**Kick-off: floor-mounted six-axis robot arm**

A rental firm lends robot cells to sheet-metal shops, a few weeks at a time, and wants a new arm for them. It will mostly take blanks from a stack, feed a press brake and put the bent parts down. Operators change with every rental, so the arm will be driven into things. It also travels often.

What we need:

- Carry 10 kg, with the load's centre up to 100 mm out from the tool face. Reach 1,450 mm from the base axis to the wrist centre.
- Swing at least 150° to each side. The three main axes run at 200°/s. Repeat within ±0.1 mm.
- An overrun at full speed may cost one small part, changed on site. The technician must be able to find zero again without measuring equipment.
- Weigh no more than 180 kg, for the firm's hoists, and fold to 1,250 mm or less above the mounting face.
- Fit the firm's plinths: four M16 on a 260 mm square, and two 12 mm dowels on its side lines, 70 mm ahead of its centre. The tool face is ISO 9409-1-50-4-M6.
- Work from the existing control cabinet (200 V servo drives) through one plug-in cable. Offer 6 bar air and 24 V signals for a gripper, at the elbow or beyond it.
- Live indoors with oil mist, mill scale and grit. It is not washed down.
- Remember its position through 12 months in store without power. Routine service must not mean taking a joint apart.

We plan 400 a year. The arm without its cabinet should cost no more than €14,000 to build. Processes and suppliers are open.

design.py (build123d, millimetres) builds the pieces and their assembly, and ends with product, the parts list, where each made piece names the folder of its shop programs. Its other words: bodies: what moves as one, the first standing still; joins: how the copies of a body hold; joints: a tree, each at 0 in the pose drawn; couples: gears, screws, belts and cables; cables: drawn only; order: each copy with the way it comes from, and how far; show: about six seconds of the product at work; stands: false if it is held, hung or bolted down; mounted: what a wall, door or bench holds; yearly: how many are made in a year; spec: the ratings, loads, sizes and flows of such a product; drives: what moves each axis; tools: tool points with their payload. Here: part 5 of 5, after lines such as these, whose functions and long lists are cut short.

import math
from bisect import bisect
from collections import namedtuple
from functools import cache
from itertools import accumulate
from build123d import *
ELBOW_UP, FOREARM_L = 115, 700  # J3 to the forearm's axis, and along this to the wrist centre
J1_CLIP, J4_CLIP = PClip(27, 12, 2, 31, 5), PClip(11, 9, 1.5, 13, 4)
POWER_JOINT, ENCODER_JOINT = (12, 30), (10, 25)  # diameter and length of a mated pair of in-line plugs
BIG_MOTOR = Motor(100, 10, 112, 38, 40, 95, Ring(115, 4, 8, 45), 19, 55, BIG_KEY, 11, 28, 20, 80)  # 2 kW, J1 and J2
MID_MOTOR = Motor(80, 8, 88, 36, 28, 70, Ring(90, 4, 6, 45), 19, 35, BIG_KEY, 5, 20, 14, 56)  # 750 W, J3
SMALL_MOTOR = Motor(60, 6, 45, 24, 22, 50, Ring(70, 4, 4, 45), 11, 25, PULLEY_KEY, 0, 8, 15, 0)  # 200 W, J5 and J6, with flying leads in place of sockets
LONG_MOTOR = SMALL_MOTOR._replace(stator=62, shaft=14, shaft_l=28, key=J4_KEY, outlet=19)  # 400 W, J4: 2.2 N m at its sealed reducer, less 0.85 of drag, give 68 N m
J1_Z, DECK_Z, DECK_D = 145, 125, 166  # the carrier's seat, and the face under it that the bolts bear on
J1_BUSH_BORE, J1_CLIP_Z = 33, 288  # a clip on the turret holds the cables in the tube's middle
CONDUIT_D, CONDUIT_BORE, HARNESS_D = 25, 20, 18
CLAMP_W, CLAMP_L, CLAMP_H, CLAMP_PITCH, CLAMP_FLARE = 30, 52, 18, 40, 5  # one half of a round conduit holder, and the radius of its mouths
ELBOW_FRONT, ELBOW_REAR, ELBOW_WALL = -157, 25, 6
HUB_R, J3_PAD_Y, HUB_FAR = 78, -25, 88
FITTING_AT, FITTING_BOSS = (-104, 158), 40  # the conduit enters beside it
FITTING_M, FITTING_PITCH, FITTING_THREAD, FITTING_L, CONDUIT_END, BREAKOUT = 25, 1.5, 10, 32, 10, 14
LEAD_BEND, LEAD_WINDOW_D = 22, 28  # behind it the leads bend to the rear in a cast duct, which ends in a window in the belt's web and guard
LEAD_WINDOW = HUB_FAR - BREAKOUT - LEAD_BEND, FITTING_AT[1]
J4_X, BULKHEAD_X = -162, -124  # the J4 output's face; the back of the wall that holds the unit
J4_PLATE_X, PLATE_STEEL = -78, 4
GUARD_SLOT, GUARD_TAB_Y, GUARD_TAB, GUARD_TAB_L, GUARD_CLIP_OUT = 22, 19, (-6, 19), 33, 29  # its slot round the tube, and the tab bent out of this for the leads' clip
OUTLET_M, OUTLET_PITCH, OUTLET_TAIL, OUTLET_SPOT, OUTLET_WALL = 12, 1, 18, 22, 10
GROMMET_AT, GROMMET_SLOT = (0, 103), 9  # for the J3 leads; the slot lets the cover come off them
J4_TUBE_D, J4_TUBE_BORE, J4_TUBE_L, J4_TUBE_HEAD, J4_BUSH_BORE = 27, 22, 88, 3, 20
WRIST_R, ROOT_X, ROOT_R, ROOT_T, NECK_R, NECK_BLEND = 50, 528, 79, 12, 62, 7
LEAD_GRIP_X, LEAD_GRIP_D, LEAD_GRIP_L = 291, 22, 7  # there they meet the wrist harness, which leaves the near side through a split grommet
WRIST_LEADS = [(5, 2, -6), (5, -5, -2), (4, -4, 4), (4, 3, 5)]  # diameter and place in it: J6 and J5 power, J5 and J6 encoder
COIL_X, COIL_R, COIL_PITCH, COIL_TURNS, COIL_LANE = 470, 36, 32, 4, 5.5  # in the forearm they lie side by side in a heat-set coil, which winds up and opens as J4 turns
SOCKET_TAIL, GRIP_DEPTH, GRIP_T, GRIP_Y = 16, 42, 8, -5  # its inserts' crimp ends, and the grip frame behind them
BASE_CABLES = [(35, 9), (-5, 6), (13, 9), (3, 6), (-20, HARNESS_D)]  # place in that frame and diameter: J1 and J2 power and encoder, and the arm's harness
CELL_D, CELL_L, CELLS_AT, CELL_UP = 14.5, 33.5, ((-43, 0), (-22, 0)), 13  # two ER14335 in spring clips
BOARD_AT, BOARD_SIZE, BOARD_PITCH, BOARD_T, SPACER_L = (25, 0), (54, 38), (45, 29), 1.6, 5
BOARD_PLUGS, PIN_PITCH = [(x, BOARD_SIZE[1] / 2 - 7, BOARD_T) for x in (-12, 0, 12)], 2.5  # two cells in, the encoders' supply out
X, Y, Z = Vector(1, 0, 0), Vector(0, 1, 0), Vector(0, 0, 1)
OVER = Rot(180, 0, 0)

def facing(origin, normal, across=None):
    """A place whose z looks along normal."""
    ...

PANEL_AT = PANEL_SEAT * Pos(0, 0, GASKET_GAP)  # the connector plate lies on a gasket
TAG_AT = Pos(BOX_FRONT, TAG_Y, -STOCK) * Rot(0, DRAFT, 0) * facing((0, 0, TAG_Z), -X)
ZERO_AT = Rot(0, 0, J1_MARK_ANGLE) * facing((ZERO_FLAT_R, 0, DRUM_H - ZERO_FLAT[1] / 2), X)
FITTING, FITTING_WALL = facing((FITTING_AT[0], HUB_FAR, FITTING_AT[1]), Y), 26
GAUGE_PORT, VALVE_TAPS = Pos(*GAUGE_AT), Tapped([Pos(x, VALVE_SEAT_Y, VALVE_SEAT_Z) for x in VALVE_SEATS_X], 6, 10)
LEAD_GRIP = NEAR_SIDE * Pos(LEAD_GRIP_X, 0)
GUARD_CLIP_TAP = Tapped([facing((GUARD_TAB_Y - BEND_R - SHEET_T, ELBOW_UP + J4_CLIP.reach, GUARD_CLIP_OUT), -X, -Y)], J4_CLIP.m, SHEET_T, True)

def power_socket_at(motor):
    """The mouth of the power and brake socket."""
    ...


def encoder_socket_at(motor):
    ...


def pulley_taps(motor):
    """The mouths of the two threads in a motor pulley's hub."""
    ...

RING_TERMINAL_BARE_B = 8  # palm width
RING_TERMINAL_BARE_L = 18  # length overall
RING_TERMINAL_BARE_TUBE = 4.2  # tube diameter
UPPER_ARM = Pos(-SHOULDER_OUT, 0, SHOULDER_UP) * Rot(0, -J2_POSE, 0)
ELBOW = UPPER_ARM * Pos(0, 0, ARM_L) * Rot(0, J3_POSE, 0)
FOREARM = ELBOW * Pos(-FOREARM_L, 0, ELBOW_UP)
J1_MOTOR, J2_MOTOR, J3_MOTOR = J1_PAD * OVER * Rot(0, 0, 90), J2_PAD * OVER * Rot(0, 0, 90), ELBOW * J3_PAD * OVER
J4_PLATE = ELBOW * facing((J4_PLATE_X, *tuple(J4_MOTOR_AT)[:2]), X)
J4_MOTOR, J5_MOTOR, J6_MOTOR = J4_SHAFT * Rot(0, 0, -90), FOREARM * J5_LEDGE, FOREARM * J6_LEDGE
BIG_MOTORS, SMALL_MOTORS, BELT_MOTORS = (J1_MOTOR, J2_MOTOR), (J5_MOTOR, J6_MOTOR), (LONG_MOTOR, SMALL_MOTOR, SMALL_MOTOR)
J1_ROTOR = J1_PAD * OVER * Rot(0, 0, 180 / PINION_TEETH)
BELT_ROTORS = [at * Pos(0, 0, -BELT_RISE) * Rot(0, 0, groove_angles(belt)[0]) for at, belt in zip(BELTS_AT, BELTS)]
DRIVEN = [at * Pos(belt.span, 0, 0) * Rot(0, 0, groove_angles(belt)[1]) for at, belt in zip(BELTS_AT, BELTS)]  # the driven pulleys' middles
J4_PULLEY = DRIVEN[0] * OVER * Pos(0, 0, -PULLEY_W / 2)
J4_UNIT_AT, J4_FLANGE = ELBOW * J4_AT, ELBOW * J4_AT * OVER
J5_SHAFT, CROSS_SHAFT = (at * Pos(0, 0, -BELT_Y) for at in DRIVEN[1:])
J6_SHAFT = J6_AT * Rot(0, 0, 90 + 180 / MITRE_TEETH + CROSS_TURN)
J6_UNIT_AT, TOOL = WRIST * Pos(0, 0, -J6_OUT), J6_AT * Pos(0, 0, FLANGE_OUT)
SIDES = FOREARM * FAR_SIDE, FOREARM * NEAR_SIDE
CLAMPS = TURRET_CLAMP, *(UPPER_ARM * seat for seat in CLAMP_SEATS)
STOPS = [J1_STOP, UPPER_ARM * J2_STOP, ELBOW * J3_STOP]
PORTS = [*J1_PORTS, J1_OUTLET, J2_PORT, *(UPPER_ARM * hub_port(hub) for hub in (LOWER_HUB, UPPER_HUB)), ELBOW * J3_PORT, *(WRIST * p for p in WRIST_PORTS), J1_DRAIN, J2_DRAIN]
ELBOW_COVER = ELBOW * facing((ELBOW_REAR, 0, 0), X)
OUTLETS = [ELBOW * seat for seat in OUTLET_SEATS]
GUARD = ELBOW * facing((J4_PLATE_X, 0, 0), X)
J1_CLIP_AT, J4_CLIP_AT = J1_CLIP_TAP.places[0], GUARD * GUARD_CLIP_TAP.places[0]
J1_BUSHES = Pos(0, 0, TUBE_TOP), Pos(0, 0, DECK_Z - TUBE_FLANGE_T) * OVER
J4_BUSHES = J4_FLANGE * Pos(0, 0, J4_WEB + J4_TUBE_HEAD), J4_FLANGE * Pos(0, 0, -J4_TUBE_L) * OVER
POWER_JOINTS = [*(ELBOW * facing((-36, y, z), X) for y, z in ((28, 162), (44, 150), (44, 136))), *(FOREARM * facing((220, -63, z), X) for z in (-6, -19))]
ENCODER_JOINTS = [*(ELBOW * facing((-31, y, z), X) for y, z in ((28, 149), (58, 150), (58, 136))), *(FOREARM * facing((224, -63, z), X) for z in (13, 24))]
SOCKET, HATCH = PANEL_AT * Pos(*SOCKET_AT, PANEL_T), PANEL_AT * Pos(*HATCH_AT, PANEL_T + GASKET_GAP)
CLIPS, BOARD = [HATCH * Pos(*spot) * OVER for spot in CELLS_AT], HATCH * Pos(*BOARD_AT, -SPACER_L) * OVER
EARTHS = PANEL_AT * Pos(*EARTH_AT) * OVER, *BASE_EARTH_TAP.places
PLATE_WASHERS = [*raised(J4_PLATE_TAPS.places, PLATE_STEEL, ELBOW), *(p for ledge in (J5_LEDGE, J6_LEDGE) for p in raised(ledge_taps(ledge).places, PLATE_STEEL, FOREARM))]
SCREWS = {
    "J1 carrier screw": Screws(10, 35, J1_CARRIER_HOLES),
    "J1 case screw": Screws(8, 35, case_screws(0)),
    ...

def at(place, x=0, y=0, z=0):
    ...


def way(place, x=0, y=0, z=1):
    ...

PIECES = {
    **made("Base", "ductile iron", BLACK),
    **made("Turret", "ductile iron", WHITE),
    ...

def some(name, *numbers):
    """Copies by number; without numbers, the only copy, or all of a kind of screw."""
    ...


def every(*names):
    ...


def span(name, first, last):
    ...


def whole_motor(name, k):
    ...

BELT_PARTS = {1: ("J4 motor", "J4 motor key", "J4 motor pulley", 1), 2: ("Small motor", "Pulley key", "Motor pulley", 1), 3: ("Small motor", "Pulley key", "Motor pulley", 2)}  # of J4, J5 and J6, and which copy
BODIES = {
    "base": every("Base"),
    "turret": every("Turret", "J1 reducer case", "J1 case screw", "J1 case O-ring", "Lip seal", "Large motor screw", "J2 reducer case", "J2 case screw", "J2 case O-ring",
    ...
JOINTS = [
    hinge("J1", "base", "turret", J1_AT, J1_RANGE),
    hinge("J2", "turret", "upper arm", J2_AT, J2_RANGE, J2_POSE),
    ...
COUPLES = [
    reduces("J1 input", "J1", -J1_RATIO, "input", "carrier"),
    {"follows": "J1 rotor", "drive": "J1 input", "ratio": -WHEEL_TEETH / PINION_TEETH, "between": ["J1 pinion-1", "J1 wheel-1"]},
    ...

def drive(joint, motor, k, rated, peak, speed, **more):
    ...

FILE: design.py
DRIVES = [  # the lesser of what the reducer bears and what the motor gives through it
    drive("J1", "Large motor", 1, 490, 1225, 200),
    drive("J2", "Large motor", 2, 600, 1500, 200),
    drive("J3", "J3 motor", 1, 205, 610, 200),
    drive("J4", "J4 motor", 1, 35, 98, 370),
    drive("J5", "Small motor", 1, 24, 51, 370),
    drive("J6", "Small motor", 2, 11, 23, 600, **{"with": "J5"}),
]

JOINS = [
    *([pin, seat, "press"] for pin, seat in (("Dowel-1", "Base-1"), ("Dowel-2", "Upper arm-1"), ("Dowel-3", "Upper arm-1"), ("Dowel-4", "J4 flange-1"),
                                             ("Gear pin-1", "Cross shaft-1"), ("Gear pin-2", "J6 shaft-1"))),
    *([f"Shaft bearing inner ring-{k}", ("Cross shaft-1", "J6 shaft-1", "J5 shaft-1")[(k - 1) // 2], "press"] for k in range(1, 7)),
    *([f"Stop pin-{k}", seat, "press"] for k, seat in enumerate(("Turret-1", "Upper arm-1"), 1)),
    ["Stop buffer-1", "Stop pin-2", "press"],
    ["J3 stop buffer-1", "J3 stop pin-1", "press"],
    *([f"{joint} tube bush-{k}", f"{joint} cable tube-1", "press"] for joint in ("J1", "J4") for k in (1, 2)),
    *([f"Encoder cell-{k}", f"Cell clip-{k}", "clamp"] for k in (1, 2)),
    ["Support bearing inner ring-1", "Cross housing-1", "press"],
    ["Lip seal-1", "Turret-1", "press"],
    ["V-ring-1", "J1 cable tube-1", "press"],
    ["Wrist seal-1", "Cross housing-1", "press"],
    ["Output cap-1", "J6 reducer output-1", "press"],
    ["Wrist grommet-1", "Forearm-1", "press"],
    ["J4 cable tube-1", "J4 flange-1", "glue"],  # retaining compound
    ["Rating plate-1", "Base-1", "glue"],
    ["Zero plate-1", "Base-1", "glue"],
]


# ---- Order of assembly
def put(pieces, place=None, travel=40):
    """Comes in against a place's z."""
    return {"put": pieces, **({"from": way(place), "travel": travel} if place is not None else {})}


def screw_in(name, first=1, last=None):
    kind = SCREWS[name]
    return put(span(name, first, last or len(kind.places)), kind.places[first - 1], kind.length + 5)


def group(name, place, travel, *steps):
    return [{"group": name, "steps": list(steps)}, put([f"@{name}"], place, travel)]


def laid_in(piece):
    """An endless belt is hooked slack over the motor pulley's flange, and tightened later by the motor's plate."""
    return {"put": [piece], "in_place": "threaded"}


def bushes(joint, places):
    return [put(some(f"{joint} tube bush", k), place, 20) for k, place in enumerate(places, 1)]


def plugs(first, last, place):
    return put(span("Power plug", first, last) + span("Encoder plug", first, last), place, 70)


def keyed_motor(name, k, key, place):
    return [put(whole_motor(name, k)), put(some("Motor key", key), place * facing((0, 0, 0), X), 10)]


def input_gear_on(k, place):
    """The gear goes onto the motor, and in and out with it."""
    return [put(every(f"J{k + 1} reducer input gear"), place, 60), screw_in("Input gear screw", k, k)]


def earth(k, *washer):
    return [*(put([copy], EARTHS[k - 1], 10) for copy in (f"Earth terminal-{k}", *washer, f"Earth washer-{k}")), screw_in("Earth screw", k, k)]


def belt_motor(k, plate, place):
    """A belt's motor with its plate and pulley."""
    motor, key, pulley, n = BELT_PARTS[k]
    return [put(whole_motor(motor, n)), put([plate], place), screw_in("Small motor screw", 4 * k - 3, 4 * k),
            put(some(key, n), BELT_ROTORS[k - 1] * facing((0, 0, 0), X), 10), put(some(pulley, n), place),
            *(put(some("Set screw", 2 * k - 1 + j), BELT_ROTORS[k - 1] * tap_at, 10) for j, tap_at in enumerate(pulley_taps(BELT_MOTORS[k - 1])))]


def plate_screws(first, last):
    return [put(span("Washer", first, last), PLATE_WASHERS[first - 1], 10), screw_in("Motor plate screw", first, last)]


def bearing(k):
    return some("Shaft bearing inner ring", k) + some("Shaft bearing outer ring", k)


def cartridge(k, shaft, key, housing, place, last, spacer=(), seal=()):
    """A bevel shaft in its housing; last: the circlip or spacer that follows its second bearing."""
    side = place * facing((0, 0, 0), X)
    return [put([shaft]), put(some("Mitre gear", k), place * OVER, 20), put(some("Gear pin", k), side, 25), put(bearing(2 * k - 1), place, 50), *spacer,
            *group(housing.lower(), place, 50, put(every(housing)), put(every(f"{housing} O-ring"), place * OVER, 15), *seal),
            put(bearing(2 * k), place, 30), put([last], place, 25), put([key], side, 6)]


def j5_reducer():
    """The shaft goes into the unit from behind; its pilot bearing is pressed on through the output's bore."""
    return [put(every("J5 reducer case", "J5 reducer output", "J5 reducer input")),
            *group("J5 shaft", FAR, 40, put(every("J5 shaft")), put(every("J5 generator key"), J5_SHAFT * facing((0, 0, 0), X), 6), put(bearing(6), FAR, 25)),
            put(every("Generator spacer"), NEAR, 20), put(bearing(5), NEAR, 10)]


def wrist_pulley(k):
    return [put(some("Wrist pulley", k), DRIVEN[k], 20), put(some("Set screw", 6 + k), DRIVEN[k] * facing((0, 0, 0), -X), 14)]


ABOVE, BELOW, FAR, NEAR = Location(), OVER, facing((0, 0, 0), Y), facing((0, 0, 0), -Y)
ORDER = [
    put(every("Base")), put(["Dowel-1"], ABOVE, 20), put(every("J1 carrier O-ring"), ABOVE, 10), *earth(2), put(every("Rating plate"), TAG_AT, 10), put(every("Zero plate"), ZERO_AT, 10),
    *group("turret", ABOVE, 80,
           put(every("Turret")),
           *group("J1 reducer", BELOW, 60,
                  put(every("J1 reducer case", "J1 reducer carrier", "J1 reducer input")), put(every("J1 wheel"), ABOVE), screw_in("J1 wheel screw"),
                  put(every("J1 case O-ring"), ABOVE)),
           screw_in("J1 case screw"), put(["Stop pin-1"], STOPS[0])),
    # J1 is built in a roll-over stand that takes the foot's four holes and straps the turret down; the carrier's screws and the tube go in with the foot up
    screw_in("J1 carrier screw"),
    *group("cable tube", BELOW, 185, put(every("J1 cable tube")), put(every("Tube O-ring"), ABOVE, 175), *bushes("J1", J1_BUSHES)), screw_in("Tube screw"),
    put(every("Lip seal"), ABOVE, 30), put(every("V-ring"), ABOVE, 25), put(["Large O-ring-1"], ABOVE, 10),
    *group("J1 motor", ABOVE, 80, *keyed_motor("Large motor", 1, 1, J1_ROTOR),
           put(every("J1 pinion"), BELOW, 50), put(every("Pinion washer"), BELOW, 10), screw_in("Pinion screw")), screw_in("Large motor screw", 1, 4),
    *group("J2 reducer", FAR, 150, put(every("J2 reducer case", "J2 reducer carrier")), put(every("J2 case O-ring"), NEAR, 100)),
    screw_in("J2 case screw"), put(["Large O-ring-2"], NEAR, 10),
    *group("J2 motor", NEAR, 130, *keyed_motor("Large motor", 2, 2, J2_MOTOR), *input_gear_on(1, J2_MOTOR)), screw_in("Large motor screw", 5, 8),
    *group("upper arm", FAR, 50, put(every("Upper arm")), put(some("Dowel", 2, 3), NEAR, 20), put(some("Carrier O-ring", 1, 2), NEAR, 10),
           put(["Stop pin-2"], STOPS[1]), put(every("Stop buffer"), STOPS[1], 50)), screw_in("J2 carrier screw"),

    *group("elbow", NEAR, 60,
           put(every("Elbow housing")),
           *group("J3 reducer", FAR, 130, put(every("J3 reducer case", "J3 reducer carrier")), put(every("J3 case O-ring"), NEAR, 100)),
           screw_in("J3 case screw"), put(every("J3 motor O-ring"), NEAR, 10),
           *group("J3 motor", NEAR, 110, *keyed_motor("J3 motor", 1, 3, J3_MOTOR), *input_gear_on(2, J3_MOTOR)), screw_in("J3 motor screw"),
           *group("J4 reducer", J4_FLANGE, 80, put(every("J4 reducer case", "J4 reducer output", "J4 reducer input")), put(every("J4 pulley"), J4_PULLEY, 20), screw_in("J4 pulley screw")),
           screw_in("J4 case screw"),
           *group("J4 flange", J4_FLANGE, 100, put(every("J4 flange")), put(every("J4 cable tube"), J4_FLANGE, 110), *bushes("J4", J4_BUSHES), put(["Dowel-4"], J4_FLANGE, 20)),
           screw_in("J4 output screw"),
           *group("J4 motor", J4_PLATE, 150, *belt_motor(1, "J4 motor plate-1", J4_MOTOR), laid_in("J4 belt-1")),  # the belt slides onto the J4 pulley, in view and in reach from behind
           *plate_screws(1, 3), put(every("Gauge plug"), ELBOW * GAUGE_PORT, 15),
           put(every("J3 stop pin"), FAR, 20), screw_in("Stop screw"), put(every("J3 stop buffer"), FAR, 50), put(every("Conduit fitting"), FAR, 20)),
    screw_in("J3 carrier screw"),
    *group("forearm", J4_FLANGE, 40,
           put(every("Forearm")), put(every("Wrist body"), FOREARM * facing((0, 0, 0), -X), 120), put(["Wrist O-ring-1"], FAR),
           *group("J5 reducer", FAR, 40, *j5_reducer()), put(every("J5 case O-ring"), FAR, 20), put(every("J5 housing"), FAR, 25), screw_in("J5 case screw"), screw_in("J5 output screw"),
           *group("cross cartridge", NEAR, 60, *cartridge(1, "Cross shaft-1", "Shaft key-2", "Cross housing", CROSS_SHAFT, "Circlip-1", seal=[put(every("Wrist seal"), NEAR, 15)])),
           screw_in("Cross housing screw"),
           put(every("Support bearing inner ring", "Support bearing outer ring"), NEAR, 30), put(every("Bearing retainer"), NEAR, 20), screw_in("Retainer screw"),
           *group("J6 cartridge", TOOL, 70, *cartridge(2, "J6 shaft-1", "J6 generator key-1", "J6 housing", J6_SHAFT, "J6 generator spacer-1", spacer=[put(every("J6 bearing spacer"), TOOL, 35)])),
           *group("J6 reducer", TOOL, 40, put(every("J6 reducer case", "J6 reducer output", "J6 reducer input")), put(["Wrist O-ring-2"], J6_UNIT_AT, 10)), screw_in("J6 case screw"),
           put(every("Generator washer"), TOOL, 30), put(every("Generator screw"), TOOL, 30), put(every("Output cap"), TOOL, 10), put(every("Tool flange"), TOOL, 20), screw_in("Flange screw"),
           put(["Shaft key-1"], J5_SHAFT * facing((0, 0, 0), X), 6), *wrist_pulley(1), *wrist_pulley(2),
           # The J6 motor goes in first; its leads are drawn out through the J5 motor's tail hole while that is empty
           *group("J6 motor", NEAR, 120, *belt_motor(3, "Wrist motor plate-2", J6_MOTOR)), laid_in("J6 belt-1"), *plate_screws(8, 11),
           *group("J5 motor", FAR, 120, *belt_motor(2, "Wrist motor plate-1", J5_MOTOR)), laid_in("J5 belt-1"), *plate_screws(4, 7),
           put(every("Wrist grommet"), NEAR, 20), plugs(4, 5, NEAR)),
    put(every("Forearm screw"), J4_FLANGE, 200),
    *group("belt guard", GUARD, 110, put(every("Belt guard")), put(every("J4 cable clip"), J4_CLIP_AT, 20), screw_in("J4 clip screw")), screw_in("Guard screw"), plugs(1, 3, GUARD),
    *(put(every(outlet), place, 25) for outlet, place in zip(("Air outlet", "Signal socket"), OUTLETS)),
    put(every("J1 cable clip"), ABOVE, 20), screw_in("J1 clip screw"),
    *(put(some("Grease plug", k), place, 15) for k, place in enumerate(PORTS, 1)),
    *(step for k, side in enumerate(SIDES, 1) for step in (put(some("Cover gasket", k), side, 30), put(some("Forearm cover", k), side, 30), screw_in("Cover screw", 7 * k - 6, 7 * k))),
    put(every("Shoulder cap", "Elbow cap"), FAR, 20), screw_in("Cap screw"),
    *group("elbow cover", ELBOW_COVER, 70, put(every("Elbow cover")), put(every("Lead grommet"), ELBOW_COVER, 15)), screw_in("Elbow cover screw"),
    *(step for k, place in enumerate(CLAMPS, 1) for step in (*(put(some("Conduit holder", n), place, 20) for n in (2 * k - 1, 2 * k)), screw_in("Clamp screw", 2 * k - 1, 2 * k))),
    put(every("Panel gasket"), PANEL_AT, 30),
    *group("connector plate", PANEL_AT, 55, put(every("Connector plate")), put(every("Base socket"), PANEL_AT, 50), screw_in("Socket screw"), *earth(1, "Washer-12")),
    screw_in("Connector plate screw"),
    put(every("Battery gasket"), PANEL_AT, 30),
    *group("battery cover", PANEL_AT, 40,
           put(every("Battery cover")), put(span("Board spacer", 1, 4), BOARD, 10), put(every("Battery board"), BOARD, 10), screw_in("Board screw"),
           put(some("Cell clip", 1, 2), BOARD, 20), screw_in("Clip screw"), put(some("Encoder cell", 1, 2), BOARD, 20)),
    screw_in("Battery cover screw"),
]

# ---- Cables. A loop stands out at each of J1, J2 and J3
def along(body, place, *points):
    """Points of a cable's way on one body: x, y, z, and a direction where it is set."""
    return [(body, Vector(at(place, *p[:3])), Vector(way(place, *p[3:])) if p[3:] else None) for p in points]


def cable(d, finish, *stretches):
    """Where no direction is set, the cable runs on the circle through a point and its neighbours."""
    points, through = [p for stretch in stretches for p in stretch], []
    for k, (body, spot, heading) in enumerate(points):
        if heading is None:
            before, after = spot - points[k - 1][1], points[k + 1][1] - spot
            heading = (before / before.length ** 2 + after / after.length ** 2).normalized()
        through.append([body, [round(v, 2) for v in spot], [round(v, 4) for v in heading]])
    return {"d": d, "finish": finish, "through": through}


J1_BUNDLE = [(4.5, -8), (10, -2.5), (-4.5, -8), (-10, -2.5), (0, 4.5)]  # where the base's five cables lie in the J1 tube
BASE_LOOP = [((54, -52, 102), (-0.4, -0.75, 0.25)), ((-40, -91, 70), (-0.85, 0.25, -0.35)), ((-102, -15, 43), (-0.15, 0.95, -0.15)), ((-10, 93, 25), (1, 0, -0.1)), ((82, 5, 21), (0, -1, 0.05)),
             ((8, -90, 22), (-0.95, -0.3, -0.2)), ((-58, -19, 41), (0.5, 0.95, 0.5)), ((-30, 4, 64), (0.75, 0.25, 0.65))]  # the bundle's middle and heading


def through_j1(k):
    """From the back of the base's socket through its grip frame, about one and a half times round in the base, and up the J1 tube to the turret's clip."""
    (across, _), (x, y), loop = BASE_CABLES[k], J1_BUNDLE[k], []
    for middle, heading in BASE_LOOP:
        loop += along("base", Plane(middle, Z.cross(Vector(heading)), heading).location, (y, -x, 0, 0, 0, 1))
    return (along("base", SOCKET, *((across, GRIP_Y, -depth, 0, 0, -1) for depth in (SOCKET_TAIL, GRIP_DEPTH))) + loop
            + along("base", ABOVE, (x, y, DECK_Z, 0, 0, 1)) + along("turret", ABOVE, (x, y, J1_CLIP_Z + J1_CLIP.w / 2, 0, 0, 1)))


def to_plug(mouth, d, x, y, z):
    """A lead ends on the side of its angled plug, or of a small motor's outlet, in a motor's coordinates."""
    heading = Vector(x, y, z).normalized()
    return (*(mouth - X * 0.25 * d - heading * d / 2), *heading)


def power_plug(motor, *heading):
    return to_plug(power_socket_at(motor), motor.socket, *heading)


def encoder_plug(motor, *heading):
    return to_plug(encoder_socket_at(motor), 0.7 * motor.socket, *heading)


def from_harness(y, z, *onward):
    """A lead leaves the end of the harness's sleeve, bends to the rear, passes the window at (y, z) from its middle, and runs on in the elbow."""
    x, height = FITTING_AT[0], FITTING_AT[1] + z
    return along("elbow", ELBOW, (x + y, HUB_FAR - BREAKOUT, height, 0, -1, 0), (x + LEAD_BEND, LEAD_WINDOW[0] + y, height, 1, 0, 0), *onward)


def joint_end(d, k, end, heading=1):
    """A lead at an in-line plug; end: 0 toward the wrist, 1 toward the rear."""
    places, (_, length) = (POWER_JOINTS, POWER_JOINT) if d == 5 else (ENCODER_JOINTS, ENCODER_JOINT)
    return along("elbow" if k < 3 else "forearm", places[k], (0, 0, end * length, 0, 0, heading))


def coil(lane):
    """One lead's turns about the forearm's axis, with a point every quarter turn."""
    x, rise = COIL_X + lane * COIL_LANE, COIL_PITCH / (2 * math.pi * COIL_R)
    return [point for k in range(4 * COIL_TURNS + 1) for point in along("forearm", FOREARM * Rot(90 * k, 0, 0), (x - k * COIL_PITCH / 4, COIL_R, 0, -rise, 0, 1))]


def wrist_lead(k, lead, y, z, lane):
    """From its plug in the elbow through the guard's clip, at (y, z) in the bundle, through the J4 tube, the coil and the grommet to its plug under the cover."""
    d, grip_x, grip_y = WRIST_LEADS[lead]
    plug, middle = (ELBOW.inverse() * (POWER_JOINTS if d == 5 else ENCODER_JOINTS)[k]).position, Vector(0, GUARD_CLIP_TAP.places[0].position.X - J4_CLIP.d / 2 - J4_CLIP.t + y, ELBOW_UP + z)
    turn = (plug + middle) / 2
    return cable(d, POWER if d == 5 else SIGNAL, joint_end(d, k, 1),
                 along("elbow", ELBOW, (ELBOW_REAR - (12 if d == 5 else 6), turn.Y, turn.Z, 0, middle.Y - plug.Y, middle.Z - plug.Z),
                       *((x, middle.Y, middle.Z, -1, 0, 0) for x in (-12, J4_PLATE_X + GUARD_CLIP_OUT - J4_CLIP.w / 2)), (J4_X + J4_TUBE_L - 8, y, ELBOW_UP + z, -1, 0, 0)),
                 along("forearm", FOREARM, (ROOT_X - 12, y, z, -1, 0, 0), (COIL_X + 7 + lane * COIL_LANE, y - 10, z - 26, -0.4, 0.5, -0.7)), coil(lane),
                 along("forearm", FOREARM, (LEAD_GRIP_X + 37 + lane * COIL_LANE, 19, grip_y + 27, -0.6, -0.6, 0.3)),
                 along("forearm", FOREARM * LEAD_GRIP, *((grip_x, grip_y, depth, 0, 0, 1) for depth in (-LEAD_GRIP_L, -2)), (grip_x - 15, 1.6 * grip_y, 13, -1, grip_y / 15, 0)), joint_end(d, k + 2, 1, -1))


def out_to_j3(y, z):
    """Out through the grommet in the elbow's cover."""
    return along("elbow", ELBOW, *((ELBOW_REAR + x, GROMMET_AT[0] + y, GROMMET_AT[1] + z, 1, 0, 0) for x in (-4, 8)))


def clamped(body, place):
    return along(body, place, *((0, y, CLAMP_H, 0, -1, 0) for y in (CLAMP_W / 2, -CLAMP_W / 2)))


def board_pin(k, pole):
    """pole: 1 for plus, -1 for minus."""
    return along("base", BOARD * Pos(*BOARD_PLUGS[k]), (-pole * PIN_PITCH / 2, 0, 0, 0, 0, -1))


def cell_lead(k, pole):
    """From a cell's end, over the board, into its plug."""
    end, run = pole * CELL_L / 2, BOARD_AT[0] + BOARD_PLUGS[k][0] - CELLS_AT[k][0]
    return cable(WIRE_D, WIRE[pole], along("base", CLIPS[k], (0, -end, CELL_UP, 0, -pole, 0), (0, -end - 4.5 * pole, CELL_UP + 4.5, 0, 0, 1), (run / 2, 6 - 10 * pole, 38 - 6 * k)), board_pin(k, pole))


def backup_lead(pole):
    """From the back of the socket to the board's third plug, with slack to take the cover off."""
    return cable(WIRE_D, WIRE[pole], along("base", SOCKET, (33 - pole, -12, -SOCKET_TAIL, 0, -1, -1), (44 - pole, -34, -42), (42 - pole, -54, -72), (36 - pole, -70, -52)), board_pin(2, pole))


def earth_lead(k, x, *between):
    """From a ring terminal to the socket's earth contact."""
    return cable(3.6, "#9bb52c plastic", along("base", EARTHS[k], (0, *BARREL_END, 0, 1, 0), *between), along("base", SOCKET, (x, 11, -SOCKET_TAIL, 0, 0, 1)))


BARREL_END = RING_TERMINAL_BARE_L - RING_TERMINAL_BARE_B / 2, RING_TERMINAL_BARE_TUBE / 2
CONDUIT = [*along("turret", CLAMPS[0], (0, 26, CLAMP_H, 0, -1, 0)), *clamped("turret", CLAMPS[0]),
           *along("turret", ABOVE, (-28, 199, 293), (-110, 226, 243), (-182, 219, 258), (-225, 218, 336)), *along("upper arm", UPPER_ARM, (-40, 212, 52)),
           *clamped("upper arm", CLAMPS[1]), *clamped("upper arm", CLAMPS[2]), *along("upper arm", UPPER_ARM, (41, 188, 522), (49, 226, 580), (31, 284, 611)),
           *along("elbow", ELBOW, (-18, 346, 61), (-91, 313, 120)), *along("elbow", ELBOW * FITTING, *((0, 0, z, 0, 0, -1) for z in (FITTING_L, CONDUIT_END)))]
POWER, SIGNAL, PALE, WIRE, WIRE_D = "black rubber", "black plastic", "#c9c4cc plastic", {1: "red plastic", -1: "black plastic"}, 1.3
CABLES = [
    cable(9, POWER, through_j1(0), along("turret", ABOVE, (2, -26, 324), (16, -73, 319), (60, -83, 283), (150, -80, 272), (187, -60, 304), (149, -64, 360)),
          along("turret", J1_MOTOR, power_plug(BIG_MOTOR, 0, 1, 0))),  # J1 power and brake
    cable(6, SIGNAL, through_j1(1), along("turret", ABOVE, (14, -20, 360), (22, -58, 436)), along("turret", J1_MOTOR, encoder_plug(BIG_MOTOR, 0, -1, 0))),  # J1 encoder
    cable(9, POWER, through_j1(2), along("turret", ABOVE, (-26, -26, 333), (-84, -69, 341)), along("turret", J2_MOTOR, power_plug(BIG_MOTOR, 0, 1, -0.5))),  # J2 power and brake
    cable(6, SIGNAL, through_j1(3), along("turret", ABOVE, (-32, -16, 346), (-86, -66, 358), (-98, -150, 356)), along("turret", J2_MOTOR, encoder_plug(BIG_MOTOR, 0, 1, 0))),  # J2 encoder
    cable(HARNESS_D, POWER, through_j1(4), CONDUIT, along("elbow", ELBOW * FITTING, (0, 0, -BREAKOUT, 0, 0, -1))),  # the arm's harness: the eight leads of J3 to J6 and the gripper's two lines in a braided sleeve
    cable(CONDUIT_D, "#55565c plastic", CONDUIT),  # its two-part conduit, closed round it; the loop over J3 is 690 long, so that it keeps a radius of three diameters where its ends come closest
    cable(7, PALE, from_harness(-4, -5, (-45, 31, 131), (-12, 8, 102)), out_to_j3(-3, -2), along("elbow", ELBOW, (68, -26, 112), (81, -56, 97), (72, -69, 62), (58, -84, 26)),
          along("elbow", J3_MOTOR, power_plug(MID_MOTOR, 0, 1, -0.6))),  # J3 power and brake
    cable(4, PALE, from_harness(2, -8, (-50, 44, 130), (-20, 20, 106)), out_to_j3(3, 2), along("elbow", ELBOW, (72, -25, 118), (92, -52, 98), (80, -60, 58), (52, -82, 20), (48, -124, 14)),
          along("elbow", J3_MOTOR, encoder_plug(MID_MOTOR, 0, 0.2, -1))),  # J3 encoder
    *(cable(5, POWER, from_harness(*spot), joint_end(5, k, 0)) for k, spot in enumerate([(-4, 3), (1, 2), (2, -3)])),  # power and brake of J4, J5 and J6, as far as the elbow's plugs
    *(cable(4, SIGNAL, from_harness(*spot), joint_end(4, k, 0)) for k, spot in enumerate([(-8, 0), (6, 1), (7, -4)])),  # and their encoders
    cable(4, "#3d7fd0 plastic", from_harness(-1, 7, (-50, 41, 162)), along("elbow", OUTLETS[0], (0, 0, -OUTLET_TAIL, 0, 0, 1))),  # the gripper's air
    cable(4, SIGNAL, from_harness(4, 6, (-51, 52, 162), (-26, 40, 163)), along("elbow", OUTLETS[1], (0, 0, -OUTLET_TAIL, 0, 0, 1))),  # its signals
    cable(5, POWER, joint_end(5, 0, 1), along("elbow", ELBOW, (14, 5, 162), (8, -13, 161)), along("elbow", J4_MOTOR, power_plug(LONG_MOTOR, 0, -1, 0))),  # the J4 motor's own leads
    cable(4, SIGNAL, joint_end(4, 0, 1), along("elbow", ELBOW, (18, 12, 152), (21, -22, 155)), along("elbow", J4_MOTOR, encoder_plug(LONG_MOTOR, 0, -1, 0))),
    wrist_lead(1, 1, 1.5, 2.5, -1.5), wrist_lead(1, 2, -3, 2, -0.5), wrist_lead(2, 0, 1.5, -2.5, 0.5), wrist_lead(2, 3, -3, -2, 1.5),  # the wrist harness: power and brake, and encoder, of J5 and J6
    cable(5, POWER, joint_end(5, 3, 0, -1), along("forearm", FOREARM, (204.5, -47, -6, 0, 1, 0), (204, -34, -6, 0, 1, 0)), along("forearm", J5_MOTOR, power_plug(SMALL_MOTOR, 0, 0, 1))),  # the J5 motor's own leads
    cable(4, SIGNAL, joint_end(4, 3, 0, -1), along("forearm", FOREARM, (208, -52, 16, -0.3, 0.8, -0.1)), along("forearm", J5_MOTOR, encoder_plug(SMALL_MOTOR, 0, -1, 0))),
    cable(5, POWER, joint_end(5, 4, 0, -1), along("forearm", FOREARM, (206.5, -47, -18, 0, 1, 0), (194, -22, -11)), along("forearm", J6_MOTOR, power_plug(SMALL_MOTOR, -0.6, 0.3, -1))),  # the J6 motor's
    cable(4, SIGNAL, joint_end(4, 4, 0, -1), along("forearm", FOREARM, (210, -48, 22, 0, 1, 0), (196, -18, 18), (176, 14, 8)), along("forearm", J6_MOTOR, encoder_plug(SMALL_MOTOR, -0.2, -0.2, -1))),
    *(cell_lead(k, pole) for k in (0, 1) for pole in WIRE),
    *(backup_lead(pole) for pole in WIRE),
    earth_lead(0, -46, (0, 29, 15, 0, 0.2, 0.9), (3, 16, 42), (14, -11, 37)),  # the connector plate's earth
    earth_lead(1, 46),  # the base's earth
]

product = {
    "name": "Six-axis industrial robot arm, 10 kg, 1,450 mm",
    "yearly": 400,
    "pieces": PIECES,
    "bodies": BODIES,
    "joins": JOINS,
    "joints": JOINTS,
    "couples": COUPLES,
    "drives": DRIVES,
    # The load's centre lies up to 100 mm from the tool face, 19 N m on J5; the controller knows the load, and eases the acceleration to keep J5 under its peak.
    "tools": [{"on": "Tool flange-1", "at": at(TOOL), "payload_kg": 10}],
    # The six servo drives, the 24 V supply and the two-channel stop circuit are in the cabinet; the stop button removes the drives' torque and drops the brakes.
    # Rails at the base's socket, each fused or limited in the cabinet: 3 x 200 V from each drive, 24 V 4 A for the brakes, 5 V 1.5 A for the encoders.
    # Protective earth goes to a screw on the connector plate and one on the base, and in each power lead to the motor's frame and the link that this is screwed to.
    # J1, J2: drive 11 A, 34 A peak, on 4 x 1.5 mm2; brake 24 V 0.8 A on a pair in the same lead; encoder 5 V 0.2 A and RS-485 on its own lead.
    # J3: drive 4 A, 12 A peak, on 4 x 0.75 mm2; brake 24 V 0.4 A; encoder as above. Its leads run in the arm's harness.
    # J4: drive 2.8 A, 8.5 A peak, on 4 x 0.5 mm2. J5, J6: drive 1.6 A, 4.9 A peak, on 4 x 0.3 mm2. Each: brake 24 V 0.3 A; encoder as above.
    # Their leads run in the harness to plugs in the elbow; from there the wrist harness takes J5 and J6 through the J4 tube.
    # The socket's six modules: J1's phases and brake; J2's; the phases of J3 and J4 and J3's brake (8 of 8); those of J5 and J6 and the three small brakes (12 of 12);
    # 24 encoder wires, 6 shields and the gripper's 5 (35 of 36); air. Earth is on its frame.
    # The gripper gets 24 V 1 A, two inputs and an output at the elbow's M12 socket, and air at 6 bar beside it, both through the base's socket and the harness.
    # The cables through J1 and J4 are of torsion grade, 180 degrees a metre, and are gripped at both ends of their twist: 1,080 mm with the loop in the base for J1's 170 degrees, 1,280 mm with the coil for J4's 195.
    # Two 3.6 V cells feed the encoders' turn counters through the battery board, whose diodes keep them from being charged and whose resistor limits a short to 35 mA; 0.3 mA in all, on a pair in each encoder lead.
    "cables": CABLES,
    "order": ORDER,
    "show": [
        {"move": {"J1": 35, "J2": 60, "J3": 60, "J5": 0}, "seconds": 1.4},
        {"move": {"J1": 35, "J2": 78, "J3": 58, "J5": 20, "J6": 35}, "seconds": 0.7},
        {"move": {"J1": -140, "J2": 35, "J3": 62, "J4": 180, "J5": 20, "J6": 200}, "seconds": 1.8},
        {"move": {"J1": -140, "J2": 55, "J3": 95, "J4": 180, "J5": 110, "J6": -180}, "seconds": 1.2},
        {"move": {"J1": 0, "J2": 0, "J3": 0, "J4": 0, "J5": 0, "J6": 0}, "seconds": 1.8},
    ],
    "spec": {"grams": 150000, "volts": 200, "mates": [["Tool flange-1", "PCD 50"], ["Base-1", "holes 260"]]},
    "stands": False,
    "mounted": every("Base"),
}
